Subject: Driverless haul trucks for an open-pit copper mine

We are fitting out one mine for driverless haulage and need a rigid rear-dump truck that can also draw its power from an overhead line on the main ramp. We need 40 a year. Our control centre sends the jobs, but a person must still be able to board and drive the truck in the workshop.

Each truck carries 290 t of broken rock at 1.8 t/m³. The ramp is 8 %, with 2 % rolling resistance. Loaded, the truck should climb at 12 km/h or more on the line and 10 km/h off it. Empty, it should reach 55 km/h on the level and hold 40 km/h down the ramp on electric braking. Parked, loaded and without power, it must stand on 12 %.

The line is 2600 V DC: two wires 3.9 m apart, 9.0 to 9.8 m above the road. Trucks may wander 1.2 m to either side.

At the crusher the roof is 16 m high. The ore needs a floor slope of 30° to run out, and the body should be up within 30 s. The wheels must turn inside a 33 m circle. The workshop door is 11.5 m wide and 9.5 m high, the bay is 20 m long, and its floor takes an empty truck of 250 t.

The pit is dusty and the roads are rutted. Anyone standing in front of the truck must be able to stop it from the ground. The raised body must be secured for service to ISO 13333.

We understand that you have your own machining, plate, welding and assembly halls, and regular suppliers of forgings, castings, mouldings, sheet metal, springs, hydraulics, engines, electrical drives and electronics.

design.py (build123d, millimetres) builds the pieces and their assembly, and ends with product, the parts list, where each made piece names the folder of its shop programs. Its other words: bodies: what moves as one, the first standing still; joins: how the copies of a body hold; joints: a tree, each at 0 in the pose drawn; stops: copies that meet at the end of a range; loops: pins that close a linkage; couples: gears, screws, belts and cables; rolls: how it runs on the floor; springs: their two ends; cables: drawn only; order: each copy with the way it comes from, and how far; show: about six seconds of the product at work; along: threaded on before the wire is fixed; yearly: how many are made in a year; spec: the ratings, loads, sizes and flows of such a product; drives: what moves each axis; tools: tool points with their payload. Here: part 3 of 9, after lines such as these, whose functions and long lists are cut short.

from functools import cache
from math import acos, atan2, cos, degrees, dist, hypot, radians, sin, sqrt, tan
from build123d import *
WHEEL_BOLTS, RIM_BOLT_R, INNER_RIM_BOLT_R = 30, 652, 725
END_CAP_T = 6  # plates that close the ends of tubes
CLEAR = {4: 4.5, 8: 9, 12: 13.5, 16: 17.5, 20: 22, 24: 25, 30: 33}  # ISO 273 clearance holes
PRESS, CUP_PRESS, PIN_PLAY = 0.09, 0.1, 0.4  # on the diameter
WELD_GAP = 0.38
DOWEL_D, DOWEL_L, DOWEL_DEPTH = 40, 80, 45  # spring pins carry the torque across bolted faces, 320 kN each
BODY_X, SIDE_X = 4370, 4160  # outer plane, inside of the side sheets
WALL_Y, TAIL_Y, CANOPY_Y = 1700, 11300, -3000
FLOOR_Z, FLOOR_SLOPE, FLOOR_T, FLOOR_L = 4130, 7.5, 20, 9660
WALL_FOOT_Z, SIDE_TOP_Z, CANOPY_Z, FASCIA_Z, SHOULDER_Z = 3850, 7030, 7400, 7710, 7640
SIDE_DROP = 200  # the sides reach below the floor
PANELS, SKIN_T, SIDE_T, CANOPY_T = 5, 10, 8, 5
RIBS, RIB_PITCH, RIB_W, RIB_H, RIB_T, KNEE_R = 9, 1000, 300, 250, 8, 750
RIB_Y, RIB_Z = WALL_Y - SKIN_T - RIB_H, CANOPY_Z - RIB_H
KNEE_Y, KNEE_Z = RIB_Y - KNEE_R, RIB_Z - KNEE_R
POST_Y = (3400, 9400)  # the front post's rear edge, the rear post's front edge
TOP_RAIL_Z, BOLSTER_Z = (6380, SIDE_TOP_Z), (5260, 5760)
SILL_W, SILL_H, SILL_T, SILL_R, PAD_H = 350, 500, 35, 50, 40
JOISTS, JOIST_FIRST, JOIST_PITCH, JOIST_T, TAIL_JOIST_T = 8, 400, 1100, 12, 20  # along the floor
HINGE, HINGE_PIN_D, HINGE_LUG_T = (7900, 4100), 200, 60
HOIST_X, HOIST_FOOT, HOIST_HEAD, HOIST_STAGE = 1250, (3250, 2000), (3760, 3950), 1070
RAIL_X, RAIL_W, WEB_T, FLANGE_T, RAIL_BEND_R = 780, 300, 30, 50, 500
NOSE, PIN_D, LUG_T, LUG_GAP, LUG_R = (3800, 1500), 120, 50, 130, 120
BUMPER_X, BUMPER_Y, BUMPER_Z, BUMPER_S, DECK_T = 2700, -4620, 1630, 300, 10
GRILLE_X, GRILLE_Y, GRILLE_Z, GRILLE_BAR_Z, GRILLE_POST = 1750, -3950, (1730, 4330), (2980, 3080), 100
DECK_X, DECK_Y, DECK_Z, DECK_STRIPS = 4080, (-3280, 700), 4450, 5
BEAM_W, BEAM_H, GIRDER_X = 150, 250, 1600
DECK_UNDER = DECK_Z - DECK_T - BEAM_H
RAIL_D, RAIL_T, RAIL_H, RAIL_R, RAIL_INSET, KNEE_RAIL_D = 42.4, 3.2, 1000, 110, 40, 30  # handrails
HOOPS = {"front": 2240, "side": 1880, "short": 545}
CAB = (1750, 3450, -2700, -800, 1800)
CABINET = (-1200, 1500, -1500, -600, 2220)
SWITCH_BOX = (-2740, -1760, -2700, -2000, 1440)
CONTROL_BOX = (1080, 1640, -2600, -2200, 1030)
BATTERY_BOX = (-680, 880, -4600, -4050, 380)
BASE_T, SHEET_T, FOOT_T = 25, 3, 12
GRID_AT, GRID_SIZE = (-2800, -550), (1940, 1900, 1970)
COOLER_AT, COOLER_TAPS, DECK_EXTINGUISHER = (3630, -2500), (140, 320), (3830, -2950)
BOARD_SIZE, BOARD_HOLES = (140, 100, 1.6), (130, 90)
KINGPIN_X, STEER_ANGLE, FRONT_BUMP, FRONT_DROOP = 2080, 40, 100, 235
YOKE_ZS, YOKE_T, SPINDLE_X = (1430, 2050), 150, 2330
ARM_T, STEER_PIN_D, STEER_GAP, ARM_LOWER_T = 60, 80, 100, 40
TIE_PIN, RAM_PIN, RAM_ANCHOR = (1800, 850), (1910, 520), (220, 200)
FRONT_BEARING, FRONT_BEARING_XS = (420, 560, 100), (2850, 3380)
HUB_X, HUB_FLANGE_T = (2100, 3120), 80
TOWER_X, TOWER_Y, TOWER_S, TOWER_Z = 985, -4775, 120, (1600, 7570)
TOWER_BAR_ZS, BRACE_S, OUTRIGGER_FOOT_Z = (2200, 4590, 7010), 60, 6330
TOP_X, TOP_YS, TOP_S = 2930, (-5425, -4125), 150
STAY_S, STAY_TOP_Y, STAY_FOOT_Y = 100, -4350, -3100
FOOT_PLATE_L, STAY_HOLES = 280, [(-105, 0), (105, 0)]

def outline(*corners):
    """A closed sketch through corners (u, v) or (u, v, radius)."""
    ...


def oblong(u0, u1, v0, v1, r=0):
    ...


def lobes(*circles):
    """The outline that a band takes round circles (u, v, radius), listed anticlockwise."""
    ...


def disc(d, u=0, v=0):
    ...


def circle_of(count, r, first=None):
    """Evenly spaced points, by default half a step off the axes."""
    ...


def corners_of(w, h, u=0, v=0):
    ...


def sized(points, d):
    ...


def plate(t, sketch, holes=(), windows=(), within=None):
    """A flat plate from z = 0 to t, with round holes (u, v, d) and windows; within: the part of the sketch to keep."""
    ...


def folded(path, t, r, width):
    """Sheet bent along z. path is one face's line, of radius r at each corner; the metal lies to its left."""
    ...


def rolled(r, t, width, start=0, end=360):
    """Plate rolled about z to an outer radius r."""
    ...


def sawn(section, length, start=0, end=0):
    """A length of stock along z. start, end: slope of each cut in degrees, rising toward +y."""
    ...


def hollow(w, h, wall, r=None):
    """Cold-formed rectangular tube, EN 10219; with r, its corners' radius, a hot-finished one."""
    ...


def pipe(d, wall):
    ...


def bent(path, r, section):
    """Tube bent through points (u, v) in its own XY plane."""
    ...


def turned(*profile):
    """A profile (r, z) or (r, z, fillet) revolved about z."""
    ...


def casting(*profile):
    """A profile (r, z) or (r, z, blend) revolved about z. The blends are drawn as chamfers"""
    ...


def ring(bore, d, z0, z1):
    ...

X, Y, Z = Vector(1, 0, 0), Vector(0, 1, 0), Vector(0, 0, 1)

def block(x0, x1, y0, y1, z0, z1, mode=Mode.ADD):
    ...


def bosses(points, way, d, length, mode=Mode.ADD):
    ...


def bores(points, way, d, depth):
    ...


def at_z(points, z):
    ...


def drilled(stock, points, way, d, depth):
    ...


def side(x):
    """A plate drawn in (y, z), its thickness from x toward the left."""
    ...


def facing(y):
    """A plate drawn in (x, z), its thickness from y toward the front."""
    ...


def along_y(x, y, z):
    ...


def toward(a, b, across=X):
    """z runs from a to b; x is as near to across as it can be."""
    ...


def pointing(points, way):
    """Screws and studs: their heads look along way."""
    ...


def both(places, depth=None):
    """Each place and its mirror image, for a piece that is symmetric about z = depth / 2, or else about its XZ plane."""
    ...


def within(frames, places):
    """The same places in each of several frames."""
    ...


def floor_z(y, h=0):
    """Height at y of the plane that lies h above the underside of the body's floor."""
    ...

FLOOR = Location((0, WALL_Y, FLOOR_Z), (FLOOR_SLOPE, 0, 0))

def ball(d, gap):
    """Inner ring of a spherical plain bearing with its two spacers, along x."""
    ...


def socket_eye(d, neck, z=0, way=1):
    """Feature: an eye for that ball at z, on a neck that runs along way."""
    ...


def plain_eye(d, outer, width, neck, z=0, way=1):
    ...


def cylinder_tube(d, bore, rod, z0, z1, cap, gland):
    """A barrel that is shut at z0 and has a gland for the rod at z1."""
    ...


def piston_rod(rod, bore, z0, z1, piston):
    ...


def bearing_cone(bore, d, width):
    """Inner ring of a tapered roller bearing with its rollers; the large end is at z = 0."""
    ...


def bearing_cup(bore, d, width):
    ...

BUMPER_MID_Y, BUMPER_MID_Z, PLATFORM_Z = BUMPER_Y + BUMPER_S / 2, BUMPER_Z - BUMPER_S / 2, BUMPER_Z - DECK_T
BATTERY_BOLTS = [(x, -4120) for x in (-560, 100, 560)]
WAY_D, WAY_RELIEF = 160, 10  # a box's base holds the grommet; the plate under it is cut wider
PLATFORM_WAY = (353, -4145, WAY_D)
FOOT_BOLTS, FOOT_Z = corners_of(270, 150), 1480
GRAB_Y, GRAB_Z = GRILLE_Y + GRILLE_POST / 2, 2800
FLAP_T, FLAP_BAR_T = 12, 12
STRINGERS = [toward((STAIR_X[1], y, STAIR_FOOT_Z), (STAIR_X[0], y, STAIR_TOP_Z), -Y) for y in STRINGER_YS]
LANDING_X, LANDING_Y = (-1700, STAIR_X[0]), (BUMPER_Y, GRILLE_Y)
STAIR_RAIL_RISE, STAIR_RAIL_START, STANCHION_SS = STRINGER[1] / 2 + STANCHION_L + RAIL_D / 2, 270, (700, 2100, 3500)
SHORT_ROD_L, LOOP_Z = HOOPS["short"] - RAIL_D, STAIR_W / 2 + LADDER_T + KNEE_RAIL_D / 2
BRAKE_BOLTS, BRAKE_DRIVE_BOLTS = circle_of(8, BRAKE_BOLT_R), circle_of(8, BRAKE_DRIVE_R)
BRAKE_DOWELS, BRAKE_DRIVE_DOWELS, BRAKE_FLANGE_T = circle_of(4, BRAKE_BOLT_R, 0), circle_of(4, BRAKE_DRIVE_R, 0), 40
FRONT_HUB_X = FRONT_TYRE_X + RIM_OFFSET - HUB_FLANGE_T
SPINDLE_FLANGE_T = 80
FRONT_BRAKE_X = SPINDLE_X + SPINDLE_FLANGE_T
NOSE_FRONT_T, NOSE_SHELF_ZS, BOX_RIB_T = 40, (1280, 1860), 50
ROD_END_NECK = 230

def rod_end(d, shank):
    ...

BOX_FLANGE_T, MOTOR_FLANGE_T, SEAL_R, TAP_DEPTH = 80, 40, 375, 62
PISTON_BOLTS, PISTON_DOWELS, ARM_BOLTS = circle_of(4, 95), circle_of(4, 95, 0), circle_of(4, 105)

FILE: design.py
ARM_PINS = [(x - KINGPIN_X, y) for x, y in (TIE_PIN, RAM_PIN)]
ARM_RELIEF = (300, -420, 660)  # diameter and place: clears the steering cylinder's rod at full lock with the wheel hanging


def make_steering_arm():
    """Welded all round under the lower yoke: the rod's end stands on it."""
    return plate(ARM_T, lobes((0, 0, 248), (*ARM_PINS[0], 95)), sized(ARM_PINS, STEER_PIN_D) + sized(ARM_BOLTS, CLEAR[24]), [disc(*ARM_RELIEF)])


def make_arm_block():
    return plate(STEER_GAP, outline((-125, 135, 20), (145, 135, 20), (55, 350, 20), (-125, 350, 20)))


def make_lower_steering_arm():
    return plate(ARM_LOWER_T, lobes((-105, 155, 30), (130, 155, 30), (*ARM_PINS[0], 95)), sized(ARM_PINS, STEER_PIN_D))


FRONT_SEAT_R, FRONT_CUP_R = (FRONT_BEARING[0] + PRESS) / 2, (FRONT_BEARING[1] - CUP_PRESS) / 2
SPINDLE_END = FRONT_BEARING_XS[1] + FRONT_BEARING[2]
FRONT_SEAL_R, RETAINER_BOLTS, HUB_CAP_BOLTS = 245, circle_of(6, 160), circle_of(6, 315)
HUB_CAP_T, HUB_PLUG_AT = 20, (0, 250)
SPINDLE = [
    (170, SPINDLE_X), (700, SPINDLE_X), (700, FRONT_BRAKE_X), (330, FRONT_BRAKE_X, 20), (FRONT_SEAL_R - 7, 2700), (FRONT_SEAL_R - 7, 2750), (FRONT_SEAL_R, 2760), (FRONT_SEAL_R, FRONT_BEARING_XS[0]), (FRONT_SEAT_R, FRONT_BEARING_XS[0]),
    (FRONT_SEAT_R, 2960), (204, 2985), (204, 3345), (FRONT_SEAT_R, 3370), (FRONT_SEAT_R, SPINDLE_END), (120, SPINDLE_END), (120, 2950), (160, 2700)]


def make_spindle():
    with BuildPart() as part:
        add(casting(*SPINDLE))
        bores(at_z(BRAKE_BOLTS, SPINDLE_X), Z, 24, SPINDLE_FLANGE_T)
        bores(at_z(BRAKE_DOWELS, FRONT_BRAKE_X), -Z, DOWEL_D, SPINDLE_FLANGE_T)
        bores(at_z(RETAINER_BOLTS, SPINDLE_END), -Z, 24, TAP_DEPTH)
    return part.part


FRONT_HUB_ENDS, FRONT_SHOULDERS = (2770, SPINDLE_END + 70), (FRONT_BEARING_XS[0] + FRONT_BEARING[2], FRONT_BEARING_XS[1])
FRONT_HUB = [
    (FRONT_CUP_R, FRONT_HUB_ENDS[0]), (340, FRONT_HUB_ENDS[0]), (370, FRONT_HUB_X, 15), (690, FRONT_HUB_X), (690, FRONT_HUB_X + HUB_FLANGE_T), (470, FRONT_HUB_X + HUB_FLANGE_T, 15), (350, FRONT_HUB_ENDS[1]),
    (FRONT_CUP_R, FRONT_HUB_ENDS[1]), (FRONT_CUP_R, FRONT_SHOULDERS[1]), (258, FRONT_SHOULDERS[1]), (258, FRONT_SHOULDERS[0]), (FRONT_CUP_R, FRONT_SHOULDERS[0])]


def make_front_hub():
    with BuildPart() as part:
        add(casting(*FRONT_HUB))
        bores(at_z(circle_of(WHEEL_BOLTS, RIM_BOLT_R), FRONT_HUB_X), Z, 30, HUB_FLANGE_T)
        bores(at_z(BRAKE_DRIVE_DOWELS, FRONT_HUB_X), Z, DOWEL_D, HUB_FLANGE_T)
        bores(at_z(BRAKE_DRIVE_BOLTS, FRONT_HUB_X), Z, CLEAR[24], HUB_FLANGE_T)
        bores(at_z(HUB_CAP_BOLTS, FRONT_HUB_ENDS[1]), -Z, 16, 40)
    return part.part


@cache
def make_front_bearing_cone():
    return bearing_cone(*FRONT_BEARING)


@cache
def make_front_bearing_cup():
    return bearing_cup(*FRONT_BEARING)


def make_front_face_seal():
    return ring(2 * FRONT_SEAL_R + 0.4, FRONT_BEARING[1], 0, 60)


def make_bearing_retainer():
    """The bearings are set with shims under it."""
    return plate(40, disc(480), sized(RETAINER_BOLTS, CLEAR[24]))


def make_hub_cap():
    return plate(HUB_CAP_T, disc(700), [*sized(HUB_CAP_BOLTS, CLEAR[16]), (*HUB_PLUG_AT, 16)])


def make_tie_rod_end():
    return rod_end(STEER_PIN_D, 120)


def make_tie_rod_ball():
    return ball(STEER_PIN_D, STEER_GAP)


def make_tie_rod():
    return sawn(pipe(120, 20), 2 * (TIE_PIN[0] - ROD_END_NECK))


RAM_L, RAM_IN, RAM_OUT = dist(RAM_PIN, RAM_ANCHOR), 325, 305  # the ends of the stroke are the steering's stops


def make_steering_barrel():
    with BuildPart() as part:
        socket_eye(STEER_PIN_D, 170)
        add(cylinder_tube(195, 160, 90, 150, 150 + 40 + RAM_IN + RAM_OUT + 100 + 90, 40, 90))
    return part.part


def make_steering_rod():
    with BuildPart() as part:
        socket_eye(STEER_PIN_D, 250, RAM_L, -1)
        add(piston_rod(90, 160, 190 + RAM_IN, RAM_L - 240, 100))
    return part.part


@cache
def make_steering_ball():
    return ball(STEER_PIN_D, STEER_GAP)


# ================================================================ hoist cylinders
HOIST_L = dist(HOIST_FOOT, HOIST_HEAD)
HOIST_TUBES = ((370, 320), (298, 270), (254, 230), (200, 0))  # outside and bore, from the barrel inward
HOIST_BASE, HOIST_PISTON, HOIST_GLAND = 290, 130, 130


def hoist_stage(k):
    (d, bore), around = HOIST_TUBES[k], HOIST_TUBES[k - 1][1]
    z0, z1 = HOIST_BASE, HOIST_BASE + HOIST_PISTON + HOIST_STAGE + HOIST_GLAND
    rod = HOIST_TUBES[k + 1][0] / 2 + 0.05
    z0, z1 = z0 + 30 * (k - 1), z1 + 30 * k
    return turned((bore / 2 - 20, z0), (around / 2 - 0.05, z0), (around / 2 - 0.05, z0 + HOIST_PISTON), (d / 2, z0 + HOIST_PISTON), (d / 2, z1), (rod, z1), (rod, z1 - HOIST_GLAND), (bore / 2, z1 - HOIST_GLAND), (bore / 2, z0 + 30), (bore / 2 - 20, z0 + 30))


def make_hoist_barrel():
    with BuildPart() as part:
        plain_eye(PIN_D, 230, LUG_GAP - 6, 250)
        add(cylinder_tube(*HOIST_TUBES[0], HOIST_TUBES[1][0], HOIST_BASE - 60, HOIST_BASE + HOIST_PISTON + HOIST_STAGE + HOIST_GLAND, 60, HOIST_GLAND))
    return part.part


def make_hoist_first_stage():
    return hoist_stage(1)


def make_hoist_second_stage():
    return hoist_stage(2)


def make_hoist_rod():
    with BuildPart() as part:
        plain_eye(PIN_D, 230, LUG_GAP - 6, 270, HOIST_L, -1)
        add(piston_rod(HOIST_TUBES[3][0], HOIST_TUBES[2][1], HOIST_BASE + 60, HOIST_L - 250, HOIST_PISTON))
    return part.part


# ================================================================ dump body
PANEL_X = BODY_X - SKIN_T
PANEL_W, FLOOR_W, FLOOR_ROWS = 2 * PANEL_X / PANELS, 2 * SIDE_X / PANELS, 3
FLOOR_START = FLOOR_T * tan(radians(FLOOR_SLOPE))
CANOPY_FRONT, RIB_BACK = CANOPY_Y + SKIN_T, WALL_Y - SKIN_T
CANOPY_L, SILL_L = (WALL_Y - CANOPY_FRONT) / 2, 4700
SIDE_OUT = SIDE_X + SIDE_T
RIB_XS = [RIB_PITCH * (k - RIBS // 2) for k in range(RIBS)]
JOIST_YS = [JOIST_FIRST + JOIST_PITCH * k for k in range(JOISTS)]
TAIL_JOIST_Y, TAIL_TOP_Y = JOIST_FIRST + JOIST_PITCH * JOISTS, 10250
BOLSTER_W, CANOPY_EDGE_Z, SIDE_SEAMS = 200, 7560, (WALL_Y, 3620, 5600, 7460, 9380, TAIL_Y)


def side_edge(y):
    return y, floor_z(y) - SIDE_DROP


TAIL_TIP = (TAIL_Y, floor_z(TAIL_Y) + FLOOR_T)


def make_floor_panel():
    return plate(FLOOR_T, oblong(-FLOOR_W / 2, FLOOR_W / 2, 0, FLOOR_L / FLOOR_ROWS))


def make_wall_panel():
    return plate(SKIN_T, oblong(-PANEL_W / 2, PANEL_W / 2, WALL_FOOT_Z, CANOPY_Z))


def make_canopy_panel():
    return plate(CANOPY_T, oblong(-PANEL_W / 2, PANEL_W / 2, 0, CANOPY_L))


def side_panel(k):
    sheet = outline(side_edge(WALL_Y), side_edge(TAIL_Y), TAIL_TIP, (TAIL_TOP_Y, SIDE_TOP_Z), (POST_Y[0], SIDE_TOP_Z), (WALL_Y, SHOULDER_Z))
    return plate(SIDE_T, sheet, within=oblong(*SIDE_SEAMS[k:k + 2], 0, 9000))


def make_first_side_panel():
    return side_panel(0)


def make_second_side_panel():
    return side_panel(1)


def make_third_side_panel():
    return side_panel(2)


def make_fourth_side_panel():
    return side_panel(3)


def make_fifth_side_panel():
    return side_panel(4)


def make_front_sill():
    return sawn(hollow(SILL_W, SILL_H, SILL_T, SILL_R), SILL_L, -FLOOR_SLOPE)


def make_rear_sill():
    return sawn(hollow(SILL_W, SILL_H, SILL_T, SILL_R), TAIL_JOIST_Y - RIB_W / 2 - SILL_START - SILL_L)


SILL_START = -SILL_H / 2 * tan(radians(FLOOR_SLOPE))
SILL_IN, SILL_OUT = RAIL_X - SILL_W / 2, RAIL_X + SILL_W / 2


def make_outer_joist():
    return sawn(hollow(RIB_W, RIB_H, JOIST_T), SIDE_X - SILL_OUT)


def make_inner_joist():
    return sawn(hollow(RIB_W, RIB_H, JOIST_T), 2 * SILL_IN)


def make_tail_joist():
    return sawn(hollow(RIB_W, SILL_H, TAIL_JOIST_T), SIDE_X - END_CAP_T)


def make_tail_joist_cap():
    return plate(END_CAP_T, oblong(-RIB_W / 2, RIB_W / 2, -SILL_H / 2, SILL_H / 2, 2 * TAIL_JOIST_T))


def make_wall_rib():
    return sawn(hollow(RIB_W, RIB_H, RIB_T), KNEE_Z - WALL_FOOT_Z)


def make_canopy_rib():
    return sawn(hollow(RIB_W, RIB_H, 6), KNEE_Y - CANOPY_FRONT)


def make_knee_cheek():
    return plate(RIB_T, oblong(KNEE_Y, RIB_BACK, KNEE_Z, CANOPY_Z), [(KNEE_Y, KNEE_Z, 2 * (KNEE_R + RIB_T))])


def make_knee_cap():
    return rolled(KNEE_R + RIB_T, RIB_T, RIB_W, 0, 90)


FASCIA_L = PANEL_X / 2


def make_fascia():
    return plate(SKIN_T, oblong(0, FASCIA_L, RIB_Z, FASCIA_Z))


def make_fascia_lip():
    return plate(SKIN_T, oblong(0, FASCIA_L, CANOPY_Y + SKIN_T, CANOPY_Y + 160))


def canopy_side(y0, y1):
    edge = outline((CANOPY_Y, RIB_Z), (RIB_Y, RIB_Z, KNEE_R), (RIB_Y, KNEE_Z - 20), (POST_Y[0], KNEE_Z - 20), (POST_Y[0], SIDE_TOP_Z), (WALL_Y, SHOULDER_Z), (CANOPY_Y + 220, CANOPY_EDGE_Z), (CANOPY_Y + 160, FASCIA_Z), (CANOPY_Y, FASCIA_Z))
    return plate(SKIN_T, edge, within=oblong(y0, y1, 0, 9000))


def make_canopy_side():
    return canopy_side(CANOPY_Y, KNEE_Y - 100)


def make_shoulder_plate():
    return canopy_side(KNEE_Y - 100, POST_Y[0])


def make_front_post_plate():
    return plate(SKIN_T, outline((RIB_Y, WALL_FOOT_Z), side_edge(POST_Y[0]), (POST_Y[0], KNEE_Z - 20), (RIB_Y, KNEE_Z - 20)))


def make_rear_post_plate():
    return plate(SKIN_T, outline(side_edge(POST_Y[1]), side_edge(TAIL_Y), TAIL_TIP, (TAIL_TOP_Y, SIDE_TOP_Z), (POST_Y[1], SIDE_TOP_Z)))


def post_strip(length):
    return plate(SKIN_T, oblong(SIDE_OUT, PANEL_X, 0, length))


def make_front_post_web():
    return post_strip(round(SIDE_TOP_Z - side_edge(POST_Y[0])[1]))


def make_rear_post_web():
    return post_strip(round(SIDE_TOP_Z - side_edge(POST_Y[1])[1]))


SHOULDER_SLOPE, TAIL_SLOPE = ((POST_Y[0], SIDE_TOP_Z), (WALL_Y, SHOULDER_Z)), (TAIL_TIP, (TAIL_TOP_Y, SIDE_TOP_Z))


def make_shoulder_cap():
    return post_strip(round(dist(*SHOULDER_SLOPE)) - 20)


def make_tail_cap():
    return post_strip(round(dist(*TAIL_SLOPE)) - 10)


def make_rear_post_cap():
    return post_strip(TAIL_TOP_Y - POST_Y[1] - 20)


def bolster(height):
    return sawn(hollow(BOLSTER_W, height, 8), POST_Y[1] - POST_Y[0])


def make_top_rail():
    return bolster(TOP_RAIL_Z[1] - TOP_RAIL_Z[0])


def make_side_bolster():
    return bolster(BOLSTER_Z[1] - BOLSTER_Z[0])


def under_floor(s, h=0):
    """(y, z) of the point s along the floor and h above its underside."""
    p = (FLOOR * Pos(0, s, h)).position
    return p.Y, p.Z


def make_hinge_lug():
    return plate(HINGE_LUG_T, lobes((*HINGE, 250), (*under_floor(6680, -RIB_H - 10), 0), (*under_floor(5560, -RIB_H - 10), 0)), [(*HINGE, HINGE_PIN_D)])


SADDLE_TOE, SADDLE_H = 100, 400  # the hoist lug's length behind the third joist, and its depth there


def make_hoist_head_lug():
    """It saddles the third joist, so that both of that joist's webs take the cylinder's thrust."""
    front, back = JOIST_YS[1] + RIB_W / 2, JOIST_YS[2] + RIB_W / 2 + SADDLE_TOE
    near, far = (JOIST_YS[2] + i * (RIB_W + WELD_GAP) / 2 for i in (-1, 1))
    edge = lobes((*HOIST_HEAD, LUG_R + 10), *[(*under_floor(s, h), 0) for s, h in ((back, -SADDLE_H), (back, 0), (front, 0), (front, -RIB_H))])
    seat = outline(under_floor(near, FLOOR_T), (*under_floor(near, -RIB_H), 20), (*under_floor(far, -RIB_H), 20), under_floor(far, FLOOR_T))
    return plate(LUG_T, edge, [(*HOIST_HEAD, PIN_D)], [seat])


# An eye under each sill takes a sling to the axle, which holds the raised body for service (ISO 13333)
SLING_EYE_AT = 8500  # along the floor
SLING_EYES = both(FLOOR * Pos(0, SLING_EYE_AT - BUMPER_Y, BUMPER_S - BUMPER_Z - SILL_H) * side(RAIL_X - LUG_T / 2), LUG_T)


REAR_FLAP_X, REAR_FLAP_Y, REAR_FLAP_Z, REAR_FLAP_BOLT_Z = (2900, 4260), 4300, (3140, 4130), 4080
REAR_FLAP_BOLTS = [(REAR_FLAP_X[0] + 130 + 550 * k, REAR_FLAP_BOLT_Z) for k in range(3)]


def make_rear_flap_hanger():
    top = floor_z(REAR_FLAP_Y - FLAP_BAR_T, -RIB_H)
    return plate(FLAP_BAR_T, outline((REAR_FLAP_X[0], 4030), (REAR_FLAP_X[1], 4030), (REAR_FLAP_X[1], REAR_FLAP_Z[1]), (SIDE_X, REAR_FLAP_Z[1]), (SIDE_X, top), (REAR_FLAP_X[0], top)), sized(REAR_FLAP_BOLTS, 12))


def make_rear_flap():
    return plate(FLAP_T, oblong(*REAR_FLAP_X, *REAR_FLAP_Z), sized(REAR_FLAP_BOLTS, CLEAR[12]))


def make_rear_flap_bar():
    return plate(FLAP_BAR_T, oblong(*REAR_FLAP_X, REAR_FLAP_BOLT_Z - 40, REAR_FLAP_BOLT_Z + 40), sized(REAR_FLAP_BOLTS, CLEAR[12]))


# ================================================================ deck
def base_bolts(box):
    return corners_of(max(box[1] - box[0] - 400, 240), box[3] - box[2] - 200, (box[0] + box[1]) / 2, (box[2] + box[3]) / 2)


DECK_BEAM_Z, DECK_SOFFIT = DECK_UNDER + BEAM_H / 2, DECK_Z - DECK_T
GRID_BOLTS, COOLER_BOLTS = corners_of(1500, 1500, *GRID_AT), corners_of(*COOLER_TAPS, *COOLER_AT)
STAY_BOLTS = [(i * TOWER_X + u, STAY_FOOT_Y + v) for i in (-1, 1) for u, v in STAY_HOLES]
BASE_BOLTS = [p for box in (CAB, CABINET, SWITCH_BOX, CONTROL_BOX) for p in base_bolts(box)]
UNIT_BOLTS = GRID_BOLTS + COOLER_BOLTS + [DECK_EXTINGUISHER]
DECK_WAYS = [(x, y, WAY_D) for x, y in ((1362, -2294), (2300, -1900), (-300, -1050), (-2550, -2300))]
COOLER_WAY = (*COOLER_AT, 50)  # under the cooler's own gland


def deck_strip(k):
    width = 2 * DECK_X / DECK_STRIPS
    x0 = DECK_X - width * (k + 1)
    holes = [*sized(BASE_BOLTS + UNIT_BOLTS + STAY_BOLTS, CLEAR[16]), *[(x, y, d + WAY_RELIEF) for x, y, d in DECK_WAYS], COOLER_WAY]
    return plate(DECK_T, oblong(x0, x0 + width, *DECK_Y), [h for h in holes if x0 < h[0] < x0 + width])


def make_left_outer_deck():
    return deck_strip(0)


def make_left_inner_deck():
    return deck_strip(1)


def make_middle_deck():
    return deck_strip(2)


def make_right_inner_deck():
    return deck_strip(3)


def make_right_outer_deck():
    return deck_strip(4)


def make_radiator_deck():
    return plate(DECK_T, oblong(-GRILLE_X, GRILLE_X, GRILLE_Y, DECK_Y[0]))


def deck_beam(length):
    return sawn(hollow(BEAM_W, BEAM_H, 8), length)


TURN_LAMP_X = 3770


@cache
def make_deck_joist():
    """The tapped hole vents the tube; in the front joists it takes a turn lamp."""
    length = DECK_X - BEAM_W - GIRDER_X - BEAM_W / 2
    return drilled(deck_beam(length), [(-BEAM_W / 2, 0, TURN_LAMP_X - GIRDER_X - BEAM_W / 2)], X, 8, 8)


def make_deck_girder():
    return deck_beam(DECK_Y[1] - DECK_Y[0] - DECK_T)


def make_deck_tie():
    return deck_beam(2 * GIRDER_X - BEAM_W)


def make_girder_end():
    return plate(DECK_T, oblong(-BEAM_W / 2, BEAM_W / 2, -BEAM_H / 2, BEAM_H / 2), [(0, 0, 12)])


@cache
def make_turn_lamp():
    return turned((0, -8), (4, -8), (4, 0), (70, 0), (70, 18), (58, 28), (0, 30))


def make_lidar():
    return turned((0, -12), (6, -12), (6, 0), (60, 0), (60, 30), (52, 30), (52, 90), (60, 90), (60, 108), (52, 115), (0, 115))


SENSOR_REACH = 130

@cache
def make_sensor_bracket():
    return plate(12, lobes((SENSOR_REACH, 0, 65), (0, 70, 0), (0, -70, 0)), [(SENSOR_REACH, 0, 12)])


# ---------------------------------------------------------------- handrails and mirrors
HOOP_H, KNEE_RAIL_Z, KICK_H, KICK_T, RAIL_FOOT_T = RAIL_H, 500, 120, 5, 6
BEND_REACH, BEND_DROP = HOOPS["short"] / 2, RAIL_R + 65  # two bends make the top of a short hoop
BEND_PATH = [(0, -BEND_DROP), (0, 0), (BEND_REACH, 0)]
LEG_L, LONG_TOP_L = HOOP_H - BEND_DROP, HOOPS["front"] - 2 * BEND_REACH
HANDRAIL = (RAIL_D, RAIL_T)


def make_rail_bend():
    """Of round bar: it shuts the tubes against rain."""
    return bent(BEND_PATH, RAIL_R, disc(RAIL_D))


def make_rail_leg():
    return sawn(pipe(*HANDRAIL), LEG_L)


def make_long_top_rail():
    return sawn(pipe(*HANDRAIL), LONG_TOP_L)


def make_side_top_rail():
    return sawn(pipe(*HANDRAIL), HOOPS["side"] - 2 * BEND_REACH)


def make_rail_foot():
    return plate(RAIL_FOOT_T, disc(60))


def make_rail_post():
    return sawn(disc(KNEE_RAIL_D + 5), HOOP_H - RAIL_D / 2)


def make_front_knee_rail():
    return sawn(disc(KNEE_RAIL_D), HOOPS["front"] / 2 - RAIL_D)


def make_side_knee_rail():
    return sawn(disc(KNEE_RAIL_D), HOOPS["side"] / 2 - RAIL_D)


@cache
def make_short_rod():
    return sawn(disc(KNEE_RAIL_D), SHORT_ROD_L)


def make_front_kick_plate():
    return plate(KICK_T, oblong(GRILLE_X, DECK_X - KICK_T, 0, KICK_H))


def make_side_kick_plate():
    return plate(KICK_T, oblong(*DECK_Y, 0, KICK_H))


def make_grille_band():
    return plate(KICK_T, oblong(-GRILLE_X, GRILLE_X, GRILLE_Z[1], DECK_Z + 170), within=outline((-GRILLE_X, 0), (GRILLE_X, 0), (GRILLE_X, 5000), (LANDING_X[1] + 20, 5000), (LANDING_X[1] + 20, DECK_SOFFIT), (-GRILLE_X, DECK_SOFFIT)))


def standing(x, y, turn=0, z=DECK_Z):
    """A hoop's place: its first leg at x, y, and its plane turned from the x axis; it stands on feet."""
    return Pos(x, y, z + RAIL_FOOT_T) * Rot(0, 0, turn) * Rot(90, 0, 0)


RAIL_EDGE_X, RAIL_EDGE_Y = DECK_X - RAIL_INSET, DECK_Y[0] + RAIL_INSET
FRONT_HOOPS = [standing(x, y) for x, y in ((GRILLE_X - 30, RAIL_EDGE_Y), (30 - GRILLE_X - HOOPS["front"], RAIL_EDGE_Y), (-540, GRILLE_Y + RAIL_INSET))]
SIDE_HOOPS = [standing(i * RAIL_EDGE_X, y, 90) for i in (1, -1) for y in (-3155, -1210)]
SHORT_HOOPS = [standing(GRILLE_X - RAIL_INSET, GRILLE_Y + 103, 90), standing(LANDING_X[0] + 25, GRILLE_Y + 60, 90), standing(LANDING_X[0] + 25, BUMPER_Y + 50, 90), standing(LANDING_X[0] + 90, BUMPER_Y + 25)]
BUMPER_HOOPS = [standing(-2600, BUMPER_MID_Y - 80, 0, BUMPER_Z), standing(-2660, BUMPER_MID_Y - 20, 90, BUMPER_Z)]
ALL_HOOPS = [(frame, HOOPS[kind]) for kind, frames in (("front", FRONT_HOOPS), ("side", SIDE_HOOPS), ("short", SHORT_HOOPS + BUMPER_HOOPS)) for frame in frames]
RAIL_LEGS = [frame * along_y(u, 0, 0) for frame, width in ALL_HOOPS for u in (0, width)]
RAIL_POSTS = [frame * along_y(width / 2, 0, 0) for frame, width in ALL_HOOPS if width > HOOPS["short"]]
REAR_HOOP_GAP = 160
REAR_HOOPS = [standing(RAIL_EDGE_X - k * (HOOPS["front"] + REAR_HOOP_GAP), DECK_Y[1] - RAIL_INSET) for k in (1, 2, 3)]  # guard the deck's rear edge as far as the grid box
REAR_LEGS, REAR_POSTS = (within(REAR_HOOPS, [along_y(u, 0, 0) for u in us]) for us in ((0, HOOPS["front"]), (HOOPS["front"] / 2,)))
GRAB_RAILS = [Plane((i * (GRILLE_X + DECK_T), GRAB_Y, GRAB_Z), x_dir=Z, z_dir=i * Y).location for i in (1, -1)]
STAIR_RAIL = STRINGERS[0] * Plane((0, 0, STAIR_RAIL_START), x_dir=Z, z_dir=-X).location
# Each rail's place, width and height: thirteen hoops, two grab rails and the stair's rail.
RAIL_RUNS = [*[(frame, width, HOOP_H) for frame, width in ALL_HOOPS], *[(frame, LEG_L + 2 * BEND_REACH, BEND_DROP) for frame in GRAB_RAILS], (STAIR_RAIL, 2 * (LONG_TOP_L + BEND_REACH), STAIR_RAIL_RISE)]
MIRROR_POST_S, MIRROR_POST_H = 70, 1090
MIRROR_POSTS = [(DECK_X - 45, DECK_Y[0] + 45), (45 - DECK_X, DECK_Y[0] + 45)]
RIGHT_MIRROR_PATH = [(0, 4820), (640, 4820), (640, 5500), (0, 5500)]
LEFT_MIRROR_PATH = [(0, 4620), (520, 4620), (1200, 5020), (1200, 5290), (0, 5290)]
LEFT_MIRROR_Y = -2180


def make_mirror_post():
    return sawn(hollow(MIRROR_POST_S, MIRROR_POST_S, 5), MIRROR_POST_H)


def make_mirror_stay():
    edge = ((120, DECK_UNDER + 50), (120, DECK_Z), (40, 5350))
    return plate(DECK_T, outline(*[(LEFT_MIRROR_Y + i * half, z, 10) for i in (1, -1) for half, z in edge[::i]]))


def make_antenna():
    return turned((0, -12), (6, -12), (6, 0), (70, 0), (70, 20), (55, 36), (30, 45), (0, 45))


def make_right_mirror_frame():
    return bent(RIGHT_MIRROR_PATH, RAIL_R, pipe(*HANDRAIL))


def make_left_mirror_frame():
    return bent(LEFT_MIRROR_PATH, RAIL_R, pipe(*HANDRAIL))


MIRROR_BAR_T, MIRROR_BOLTS = 8, (-130, 130)


def make_right_mirror_bar():
    return plate(MIRROR_BAR_T, oblong(-30, 30, -360, 360), [(0, z, CLEAR[12]) for z in MIRROR_BOLTS])


def make_left_mirror_bar():
    return plate(MIRROR_BAR_T, lobes((0, 130, 85), (0, -440, 35)), [(0, z, CLEAR[12]) for z in MIRROR_BOLTS])


def mirror_head(w, h):
    """Its mount bears on y = 0 and the glass looks to the rear."""
    with BuildPart() as part:
        block(-w / 2, w / 2, 60, 150, -h / 2, h / 2)
        fillet(part.edges().filter_by(Axis.Y), 45)
        block(-45, 45, 0, 60, -170, 170)
        block(20 - w / 2, w / 2 - 20, 140, 150, 45 - h / 2, h / 2 - 45, Mode.SUBTRACT)
        bores([(0, 0, z) for z in MIRROR_BOLTS], Y, 12, 35)
    return part.part


def make_right_mirror():
    return mirror_head(290, 580)


def make_left_mirror():
    return mirror_head(300, 1180)


# ---------------------------------------------------------------- sheet boxes: base, walls, roof, door posts and door
DOOR_POST = (60, 12)


def box_base(box, tapped, ways=()):
    return plate(BASE_T, oblong(*box[:4]), [*tapped, *ways])


def box_walls(box):
    """Sides and back in one, open to the front."""
    x0, x1, y0, y1, h = box
    return folded([(x1, y0 + SHEET_T), (x1, y1), (x0, y1), (x0, y0 + SHEET_T)], SHEET_T, 3 * SHEET_T, h - BASE_T - SHEET_T)


def box_roof(box, holes=()):
    x0, x1, y0, y1, _ = box
    return plate(SHEET_T, oblong(x0 - 15, x1 + 15, y0 - 15, y1 + 15, 15), holes)


def door_bolt_zs(box):
    return [BASE_T + 80, box[4] - 80]


def door_post(box):
    return plate(DOOR_POST[1], oblong(-DOOR_POST[0] / 2, DOOR_POST[0] / 2, BASE_T, box[4] - SHEET_T), [(0, z, 8) for z in door_bolt_zs(box)])


def post_xs(box):
    return [box[0] + SHEET_T + DOOR_POST[0] / 2, box[1] - SHEET_T - DOOR_POST[0] / 2]


def door(box, holes=()):
    return plate(SHEET_T, oblong(box[0], box[1], BASE_T + 2, box[4] - SHEET_T - 2, 6), [(x, z, CLEAR[8]) for x in post_xs(box) for z in door_bolt_zs(box)] + list(holes))


def door_posts(box, z=DECK_Z, xs=None):
    return [Pos(x, 0, z) * facing(box[2] + SHEET_T + DOOR_POST[1]) for x in xs or post_xs(box)]


def door_bolts(box, z=DECK_Z, xs=None):
    return pointing([(x, box[2], z + v) for x in xs or post_xs(box) for v in door_bolt_zs(box)], -Y)


def footed(w, d, h):
    """Feature: the case of a bought unit, with a foot plate for two bolts."""
    block(-w / 2, w / 2, -d / 2, d / 2, 0, h)
    block(-w / 2 - 60, w / 2 + 60, -d / 2, -d / 2 + 80, 0, FOOT_T)
    bores(at_z(foot_bolts(w, d), 0), Z, CLEAR[16], FOOT_T)


def foot_bolts(w, d, places=((0, 0),)):
    return [(x + i * (w / 2 + 35), y - d / 2 + 40) for x, y in places for i in (-1, 1)]


BATTERY, BATTERY_POST_X, BATTERY_ATS = (540, 330, 280), 200, [(-240, -4400), (440, -4400)]
STOP_AT, FUSE_BLOCK, FUSE_BLOCK_ATS = (760, 190), (120, 100, 320), [(-230, -4118)]


def make_battery_box_base():
    return box_base(BATTERY_BOX, sized(BATTERY_BOLTS + foot_bolts(*BATTERY[:2], BATTERY_ATS) + foot_bolts(*FUSE_BLOCK[:2], FUSE_BLOCK_ATS), 16), [PLATFORM_WAY])


def make_battery_box_walls():
    return box_walls(BATTERY_BOX)


def make_battery_box_roof():
    return box_roof(BATTERY_BOX)


def make_battery_box_post():
    return door_post(BATTERY_BOX)


def make_battery_box_door():
    return door(BATTERY_BOX, [(*STOP_AT, 22.5)])


def make_battery():
    with BuildPart() as part:
        footed(*BATTERY)
        bosses([(i * BATTERY_POST_X, 150, BATTERY[2]) for i in (-1, 1)], Z, 20, 25)
    return part.part


def make_fuse_block():
    with BuildPart() as part:
        footed(*FUSE_BLOCK)
    return part.part


def make_stop_button():
    return turned((0, -45), (10, -45), (10, -20), (11, -20), (11, 0), (15, 0), (15, 15), (30, 15), (30, 26), (22, 32), (0, 32))


def make_stop_button_nut():
    return ring(22, 30, 0, 8)


CONTACTOR, CONTACTOR_ATS = (130, 200, 600), [(-2550, -2540), (-1950, -2540)]
REACTOR, REACTOR_ATS = (300, 350, 900), [(-2250, -2240)]
LINE_PORTS = [(-2550, -2540, 44), (-1950, -2540, 44), (-2330, -2150, 44), (-2170, -2150, 44)]


def make_switch_box_base():
    return box_base(SWITCH_BOX, sized(base_bolts(SWITCH_BOX) + foot_bolts(*CONTACTOR[:2], CONTACTOR_ATS) + foot_bolts(*REACTOR[:2], REACTOR_ATS), 16), DECK_WAYS[3:4])


def make_switch_box_walls():
    return box_walls(SWITCH_BOX)


def make_switch_box_roof():
    return box_roof(SWITCH_BOX, LINE_PORTS)


def make_switch_box_post():
    return door_post(SWITCH_BOX)


def make_switch_box_door():
    return door(SWITCH_BOX)


def grommet(hole, bore, t=SHEET_T):
    """The sheet lies in its groove, from z = 0 down."""
    r, back = hole / 2, -t
    return turned((bore / 2, back - 3), (r, back - 3), (r + 1, back), (r, back), (r, 0), (r + 4, 0), (r + 4, 4), (bore / 2, 4))


@cache
def make_power_grommet():
    return grommet(44, 36)


@cache
def make_signal_grommet():
    return grommet(24, 15)


@cache
def make_long_grommet():
    return grommet(48, 37, NOSE_FRONT_T)


@cache
def make_floor_grommet():
    return grommet(WAY_D, WAY_D - 10, BASE_T)


@cache
def make_line_contactor():
    with BuildPart() as part:
        footed(*CONTACTOR)
    return part.part


def make_line_reactor():
    with BuildPart() as part:
        footed(*REACTOR)
    return part.part


COMPUTER, COMPUTER_ATS = (300, 180, 420), [(1360, -2470)]
BOARD_AT, STANDOFF_L = (1360, 700), 12  # x, and height over the deck
BOARD_PLUGS, PLUG_DROP = [15 * (k - 3.5) for k in range(8)], 32
BOARD_SCREWS = [(i * BOARD_HOLES[0] / 2, j * BOARD_HOLES[1] / 2) for i in (-1, 0, 1) for j in (-1, 1)]
BOARD_PLACE = Pos(BOARD_AT[0], CONTROL_BOX[3] - SHEET_T - 8 - STANDOFF_L, DECK_Z + BOARD_AT[1]) * Rot(90, 0, 0)


def make_control_box_base():
    return box_base(CONTROL_BOX, sized(base_bolts(CONTROL_BOX) + foot_bolts(*COMPUTER[:2], COMPUTER_ATS), 16), DECK_WAYS[:1])


def make_control_box_walls():
    return box_walls(CONTROL_BOX)


def make_control_box_roof():
    return box_roof(CONTROL_BOX, [(*COMPUTER_ATS[0], 24)])


def make_control_box_post():
    return door_post(CONTROL_BOX)


def make_control_box_door():
    return door(CONTROL_BOX)


def make_autonomy_computer():
    with BuildPart() as part:
        footed(*COMPUTER)
    return part.part


def make_board_carrier():
    return plate(8, oblong(-90, 90, -70, 70, 8), sized(BOARD_SCREWS, 4))


def make_board_spacer():
    return ring(CLEAR[4], 8, 0, STANDOFF_L)


def make_interface_board():
    w, h, t = BOARD_SIZE
    return plate(t, oblong(-w / 2, w / 2, -h / 2, h / 2), sized(BOARD_SCREWS, 4.3))


CABINET_DOORS = 3
DOOR_W = (CABINET[1] - CABINET[0]) / CABINET_DOORS
CABINET_DOOR_XS = [CABINET[0] + DOOR_W * k for k in range(CABINET_DOORS)]
DOOR_BOX = (0, DOOR_W - 6, *CABINET[2:])
CABINET_POST_XS = [x + 3 + u for x in CABINET_DOOR_XS for u in post_xs(DOOR_BOX)]
CONVERTER = (620, 600, 1700)
CONVERTER_ATS = [(x + DOOR_W / 2, -1000) for x in CABINET_DOOR_XS]
PORT_Z, MOTOR_PORT_XS, ALTERNATOR_PORT_XS = 250, ((790, 850, 910, 970), (-490, -550, -610, -670)), (-70, 0, 70)  # three phases and the pickup
LINE_PORT_X, LINE_PORT_ZS, GRID_PORT_X, GRID_PORT_ZS = -900, (1560, 1640), 300, (1300, 1380, 1460, 1540)
FAN_AT, FAN_S, FAN_BORE, FAN_BOLTS, FAN_PAD_T = (150, 760), 640, 560, corners_of(580, 580), 12  # on the back
CABINET_PORTS = [(x, PORT_Z, 44) for x in sum(MOTOR_PORT_XS, ALTERNATOR_PORT_XS)] + [(x, z, 44) for x, zs in ((LINE_PORT_X, LINE_PORT_ZS), (GRID_PORT_X, GRID_PORT_ZS)) for z in zs]


def make_cabinet_base():
    return box_base(CABINET, sized(base_bolts(CABINET) + foot_bolts(*CONVERTER[:2], CONVERTER_ATS), 16), DECK_WAYS[2:3])


def make_cabinet_side():
    return plate(SHEET_T, oblong(CABINET[2] + SHEET_T, CABINET[3] - SHEET_T, BASE_T, CABINET[4] - SHEET_T))


def cabinet_back(z0, z1, windows):
    return plate(SHEET_T, oblong(CABINET[0], CABINET[1], z0, z1), [h for h in CABINET_PORTS if z0 < h[1] < z1], windows)


def make_cabinet_lower_back():
    return cabinet_back(BASE_T, CABINET[4] / 2, [disc(FAN_BORE, *FAN_AT)])


def make_cabinet_upper_back():
    """The fan's air leaves by slots too narrow for a finger."""
    slots = [oblong(x - 5, x + 5, 1780, 2110) for k in range(60) for x in [FAN_AT[0] + 30 * (k - 29.5)]]
    return cabinet_back(CABINET[4] / 2, CABINET[4] - SHEET_T, slots)


def make_fan_pad():
    return plate(FAN_PAD_T, oblong(*[i * FAN_S / 2 for i in (-1, 1, -1, 1)], 20), [(0, 0, FAN_BORE), *sized(FAN_BOLTS, 8)])


def make_cabinet_fan():
    r = FAN_BORE / 2
    with BuildPart() as part:
        add(plate(5, oblong(*[i * FAN_S / 2 for i in (-1, 1, -1, 1)], 20), [(0, 0, FAN_BORE), *sized(FAN_BOLTS, CLEAR[8])]))
        add(ring(FAN_BORE, FAN_BORE + 10, 0, 180))
        bosses([(0, 0, 0)], Z, 200, 180)
        with Locations(*[Rot(0, 0, 45 * k) * Pos(0, 0, 175) for k in range(4)]):
            Box(FAN_BORE + 4, 12, 10)  # the guard's spokes; its mesh is left off
        with Locations(*[Rot(0, 0, 72 * k) * Pos(r / 2 + 38, 0, 90) * Rot(30, 0, 0) for k in range(5)]):
            Box(r - 96, 110, 5)
    return part.part


def make_cabinet_roof():
    return box_roof(CABINET)


def make_cabinet_post():
    return door_post(CABINET)


def make_cabinet_door():
    return door(DOOR_BOX)


def converter(shelves):
    with BuildPart() as part:
        footed(*CONVERTER)
        for k in range(shelves):
            z = 150 + k * 1500 / shelves
            block(-260, 260, -CONVERTER[1] / 2 - 50, 0, z, z + 1500 / shelves - 60)
    return part.part


def make_inverter():
    return converter(3)


def make_rectifier():
    return converter(2)


def make_grid_box():
    w, d, h = GRID_SIZE
    with BuildPart() as part:
        block(-w / 2 + 100, w / 2 - 100, -d / 2 + 100, d / 2 - 100, 0, h - 500)
        for z0, z1 in ((220, 1080), (1210, h)):
            block(-w / 2, w / 2, -d / 2, d / 2, z0, z1)
            block(-w / 2 - 110, -w / 2, -d / 2 + 60, d / 2 - 60, z0 + 90, z1 - 90)
            for k in range(4):
                block(-w / 2 - 110, -w / 2 - 40, -d / 2 + 100, d / 2 - 100, z0 + 130 + 135 * k, z0 + 220 + 135 * k, Mode.SUBTRACT)  # louvres
        block(300, 890, -d / 2, -d / 2 + 250, 1540, 1890, Mode.SUBTRACT)  # air inlet
        bores(at_z(corners_of(1500, 1500), 0), Z, 16, 35)
    return part.part


# ---------------------------------------------------------------- cab, with a roll-over frame of square tube
CAB_POST, CAB_T, CAB_ROOF_H, GLASS_T, GLASS_LAP = 120, 5, 160, 8, 25
CAB_EAVES = CAB[4] - CAB_ROOF_H
CAB_MID = ((CAB[0] + CAB[1]) / 2, (CAB[2] + CAB[3]) / 2)
CAB_POSTS = corners_of(CAB[1] - CAB[0] - 2 * CAB_T - CAB_POST, CAB[3] - CAB[2] - 2 * CAB_T - CAB_POST, *CAB_MID)
SCREEN_RAKE, BELT_Z, COWL_Y = 11, 700, -2960
SCREEN_L, BELT_Y = (CAB_EAVES - BELT_Z) / cos(radians(SCREEN_RAKE)), CAB[2] - (CAB_EAVES - BELT_Z) * tan(radians(SCREEN_RAKE))
SCREEN_PLANE = Pos(0, BELT_Y, DECK_Z + BELT_Z) * Rot(90 - SCREEN_RAKE, 0, 0)  # the screen frame's outer face
COWL_RAKE = degrees(atan2(BELT_Y - COWL_Y, BELT_Z - BASE_T))
COWL_PLANE = Pos(0, COWL_Y, DECK_Z + BASE_T + CAB_T * sin(radians(COWL_RAKE))) * Rot(90 - COWL_RAKE, 0, 0)
CAB_INSIDE = (CAB[0] + CAB_T, CAB[1] - CAB_T)
WINDSCREEN, SCREEN_R, REAR_WINDOW_PITCH = (CAB[0] + 45, CAB[1] - 45, 100, 910), 110, 500
SIDE_WINDOW, SIDE_WINDOW_YS = (-135, 135, 860, 1540), (-2425, -1180)
DOORWAY, DOOR_WINDOW, DOOR_LAP, DOOR_SEAL_T, DOOR_SEAL_FREE = (-2130, -1545, 100, 1560), (-2060, -1620, 860, 1490), 30, 10, 14
REAR_WINDOWS = [Pos(CAB_MID[0] + k * REAR_WINDOW_PITCH - sum(DOOR_WINDOW[:2]) / 2, 0) for k in (-1, 0, 1)]  # the doors' panes
DOOR_HINGE_Y, DOOR_HINGE_ZS, DOOR_LATCH_Z, DOOR_SWING, LEAF_T = -2200, (350, 1300), 700, 50, 12
DOOR_HINGE_OUT, DOOR_EDGE = DOOR_SEAL_T + CAB_T + LEAF_T, DOORWAY[1] + DOOR_LAP - DOOR_HINGE_Y
# Each door's frame: its hinge line as z, x along the shut door, y outward.
DOOR_FRAMES = [Plane((x + i * DOOR_HINGE_OUT, DOOR_HINGE_Y, DECK_Z), x_dir=Y, z_dir=-i * Z).location for x, i in ((CAB[0], -1), (CAB[1], 1))]
DOOR_POST_YS = (DOORWAY[0] - 35, DOORWAY[1] + 35)
WIPER_ATS, WIPER_BOLTS, WIPER_PARK = [(2480, 38), (3170, 38)], [(-35, 0), (35, 0)], 157
SEAT, SEAT_ATS, CONSOLE, CONSOLE_ATS = (420, 450, 380), [(2850, -1400)], (900, 300, 800), [(2600, -2330)]
BEACON_XS = (2020, 3120)


def make_cab_floor():
    return box_base((*CAB[:2], COWL_Y, CAB[3]), sized(base_bolts(CAB) + foot_bolts(*SEAT[:2], SEAT_ATS) + foot_bolts(*CONSOLE[:2], CONSOLE_ATS), 16), DECK_WAYS[1:2])


def make_cab_post():
    return sawn(hollow(CAB_POST, CAB_POST, 10), CAB_EAVES - BASE_T)


def make_cab_end_wall():
    return plate(CAB_T, oblong(CAB[0], CAB[1], BASE_T, CAB_EAVES), windows=[place * oblong(*DOOR_WINDOW, 60) for place in REAR_WINDOWS])


def make_cab_side_wall():
    edge = outline((COWL_Y, BASE_T), (BELT_Y, BELT_Z), (CAB[2], CAB_EAVES), (CAB[3] - CAB_T, CAB_EAVES), (CAB[3] - CAB_T, BASE_T))
    return plate(CAB_T, edge, windows=[oblong(*DOORWAY, 60), *[Pos(y, 0) * oblong(*SIDE_WINDOW, 60) for y in SIDE_WINDOW_YS]])


def make_screen_frame():
    holes = [(x + u, v, CLEAR[8]) for x, v in WIPER_ATS for u, _ in WIPER_BOLTS] + sized(WIPER_ATS, 12)
    return plate(CAB_T, oblong(*CAB_INSIDE, 0, SCREEN_L), holes, [oblong(*WINDSCREEN, SCREEN_R)])


def make_cab_cowl():
    """The slots feed the heater's filter."""
    return plate(CAB_T, oblong(*CAB_INSIDE, 0, BELT_Z - BASE_T + 3), windows=[oblong(CAB[0] + 90, CAB[0] + 450, z, z + 28, 10) for z in range(135, 535, 60)])


def make_cab_door_post():
    return plate(DOOR_POST[1], oblong(-25, 25, BASE_T, CAB_EAVES))


CAB_ROOF = (CAB[0] - 20, CAB[1] + 20, CAB[2] - 70, CAB[3] + 70)


@cache
def make_cab_roof_tube():
    return sawn(hollow(150, CAB_ROOF_H - DECK_T, 8), CAB_ROOF[1] - CAB_ROOF[0])


def make_cab_roof():
    return plate(DECK_T, oblong(*CAB_ROOF), [(x, CAB[2] + 200, 10) for x in BEACON_XS])


def grown(window, r, by):
    u0, u1, v0, v1 = window
    return oblong(u0 - by, u1 + by, v0 - by, v1 + by, r + by)


def make_windscreen():
    return plate(GLASS_T, grown(WINDSCREEN, SCREEN_R, GLASS_LAP))


def make_side_window():
    return plate(GLASS_T, grown(SIDE_WINDOW, 60, GLASS_LAP))


@cache
def make_cab_window():
    return plate(GLASS_T, grown(DOOR_WINDOW, 60, GLASS_LAP))


def make_cab_door():
    return plate(CAB_T, grown(DOORWAY, 60, DOOR_LAP), windows=[oblong(*DOOR_WINDOW, 60)])


def make_door_seal():
    """Drawn free; the shut door squeezes it to DOOR_SEAL_T."""
    return plate(DOOR_SEAL_FREE, grown(DOORWAY, 60, DOOR_LAP - 5), windows=[grown(DOORWAY, 60, 5)])


def make_hinge_butt():
    """The fixed half, with the pin; the leaf stops against its slanted face."""
    stop = (34 * cos(radians(DOOR_SWING)), 34 * sin(radians(DOOR_SWING)))
    with BuildPart() as part:
        extrude(outline((0, 0), stop, (-30, stop[1], 10), (-30, -DOOR_HINGE_OUT), (0, -DOOR_HINGE_OUT)), amount=60, both=True)
        bosses([(0, 0, -60)], Z, 32, 120)
        bores([(0, 0, -30.2)], Z, 32.6, 60.4)
        bosses([(0, 0, -60)], Z, 14, 120)
    return part.part


def make_hinge_leaf():
    with BuildPart() as part:
        block(0, 105, -LEAF_T, 0, -30, 30)
        bosses([(0, 0, -30)], Z, 32, 60)
        bores([(0, 0, -30)], Z, 14.1, 60)
    return part.part


def make_door_latch():
    """Its case and pull handle; the sprung bolt and the inside release are not drawn"""
    with BuildPart() as part:
        block(DOOR_EDGE - 220, DOOR_EDGE, -LEAF_T, 16, -45, 45)
        block(DOOR_EDGE - 205, DOOR_EDGE - 35, 16, 56, -12, 12)
        block(DOOR_EDGE - 185, DOOR_EDGE - 55, 16, 44, -12, 12, Mode.SUBTRACT)
    return part.part


def make_door_striker():
    with BuildPart() as part:
        block(DOOR_EDGE + 0.3, DOOR_EDGE + 45, -DOOR_HINGE_OUT, 12, -45, 45)
        chamfer(part.edges().filter_by(Axis.Z).group_by(Axis.Y)[-1], 8)
    return part.part


def make_wiper():
    with BuildPart() as part:
        block(-55, 55, -25, 25, 0, 36)
        with Locations(Rot(0, 0, WIPER_PARK)):
            block(-15, 480, -9, 9, 36, 46)
            block(450, 480, -9, 9, 20, 36)
            block(190, 720, -7, 7, GLASS_T, 22)
        bores(at_z(WIPER_BOLTS, 0), Z, 8, 16)
    return part.part


def make_seat():
    with BuildPart() as part:
        footed(*SEAT)
        block(-260, 260, -270, 250, 380, 500)
        block(-250, 250, 170, 300, 480, 1200)
    return part.part


def make_console():
    with BuildPart() as part:
        footed(*CONSOLE)
        with Locations(Pos(250, 20, 740) * Rot(-50, 0, 0)):
            bosses([(0, 0, 0)], Z, 70, 260)
            bosses([(0, 0, 260)], Z, 380, 30)
    return part.part


@cache
def make_beacon():
    return turned((0, -10), (5, -10), (5, 0), (60, 0), (60, 100), (35, 130), (0, 130))


def make_cab_cooler():
    with BuildPart() as part:
        block(-140, 140, -240, 220, 0, 740)
        for k in range(3):
            block(-100, 100, -240, -220, 520 + 60 * k, 555 + 60 * k, Mode.SUBTRACT)
        bores(at_z(corners_of(*COOLER_TAPS), 0), Z, 16, 35)
    return part.part


# ================================================================ trolley tower
TOWER_IN, TOP_Z, TOWER_BAR_S = TOWER_X - TOWER_S / 2, TOWER_Z[1] + TOP_S / 2, 120
FOOT_Y, FOOT_S, FOOT_CAP_T = BUMPER_Y - 30 - 25, 200, 20
END_X = TOP_X - TOP_S / 2


def lean(a, b):
    """Angle of the line from a to b against the upright."""
    a, b = Vector(a), Vector(b)
    return degrees(acos(abs((b - a).normalized().Z)))


def brace_ends(k, i):
    """The diagonal of bay k that rises toward the side i."""
    return (-i * TOWER_IN, TOWER_Y + i * BRACE_S / 2, TOWER_BAR_ZS[k] + 130), (i * TOWER_IN, TOWER_Y + i * BRACE_S / 2, TOWER_BAR_ZS[k + 1] - 130)


PROP_ENDS = ((TOWER_X + TOWER_S / 2, TOWER_Y, OUTRIGGER_FOOT_Z), (END_X, TOWER_Y, TOWER_Z[1]))
STAY_ENDS = ((TOWER_X, STAY_FOOT_Y, DECK_Z + BASE_T), (TOWER_X, STAY_TOP_Y, TOWER_Z[1]))
STAY_L = dist(*STAY_ENDS)
STAY_PLANE = Pos(-TOWER_X, 0, 0) * toward(*STAY_ENDS)
STAY_BAR_AT, STAY_BRACE_AT = 900, (1010, 2900)


def stay_brace_ends(i):
    return (-i * TOWER_IN, i * 25, STAY_BRACE_AT[0]), (i * TOWER_IN, i * 25, STAY_BRACE_AT[1])


def make_tower_foot_plate():
    return plate(25, oblong(-170, 170, -115, 115, 15), sized(FOOT_BOLTS, CLEAR[24]))


def make_tower_foot():
    return sawn(hollow(FOOT_S, FOOT_S, 12), FOOT_S)


@cache
def make_tower_foot_cap():
    return plate(FOOT_CAP_T, oblong(-FOOT_S / 2, FOOT_S / 2, -FOOT_S / 2, FOOT_S / 2, 10), [(0, 0, 20)])


def make_tower_post():
    return sawn(hollow(TOWER_S, TOWER_S, 8), TOWER_Z[1] - TOWER_Z[0])
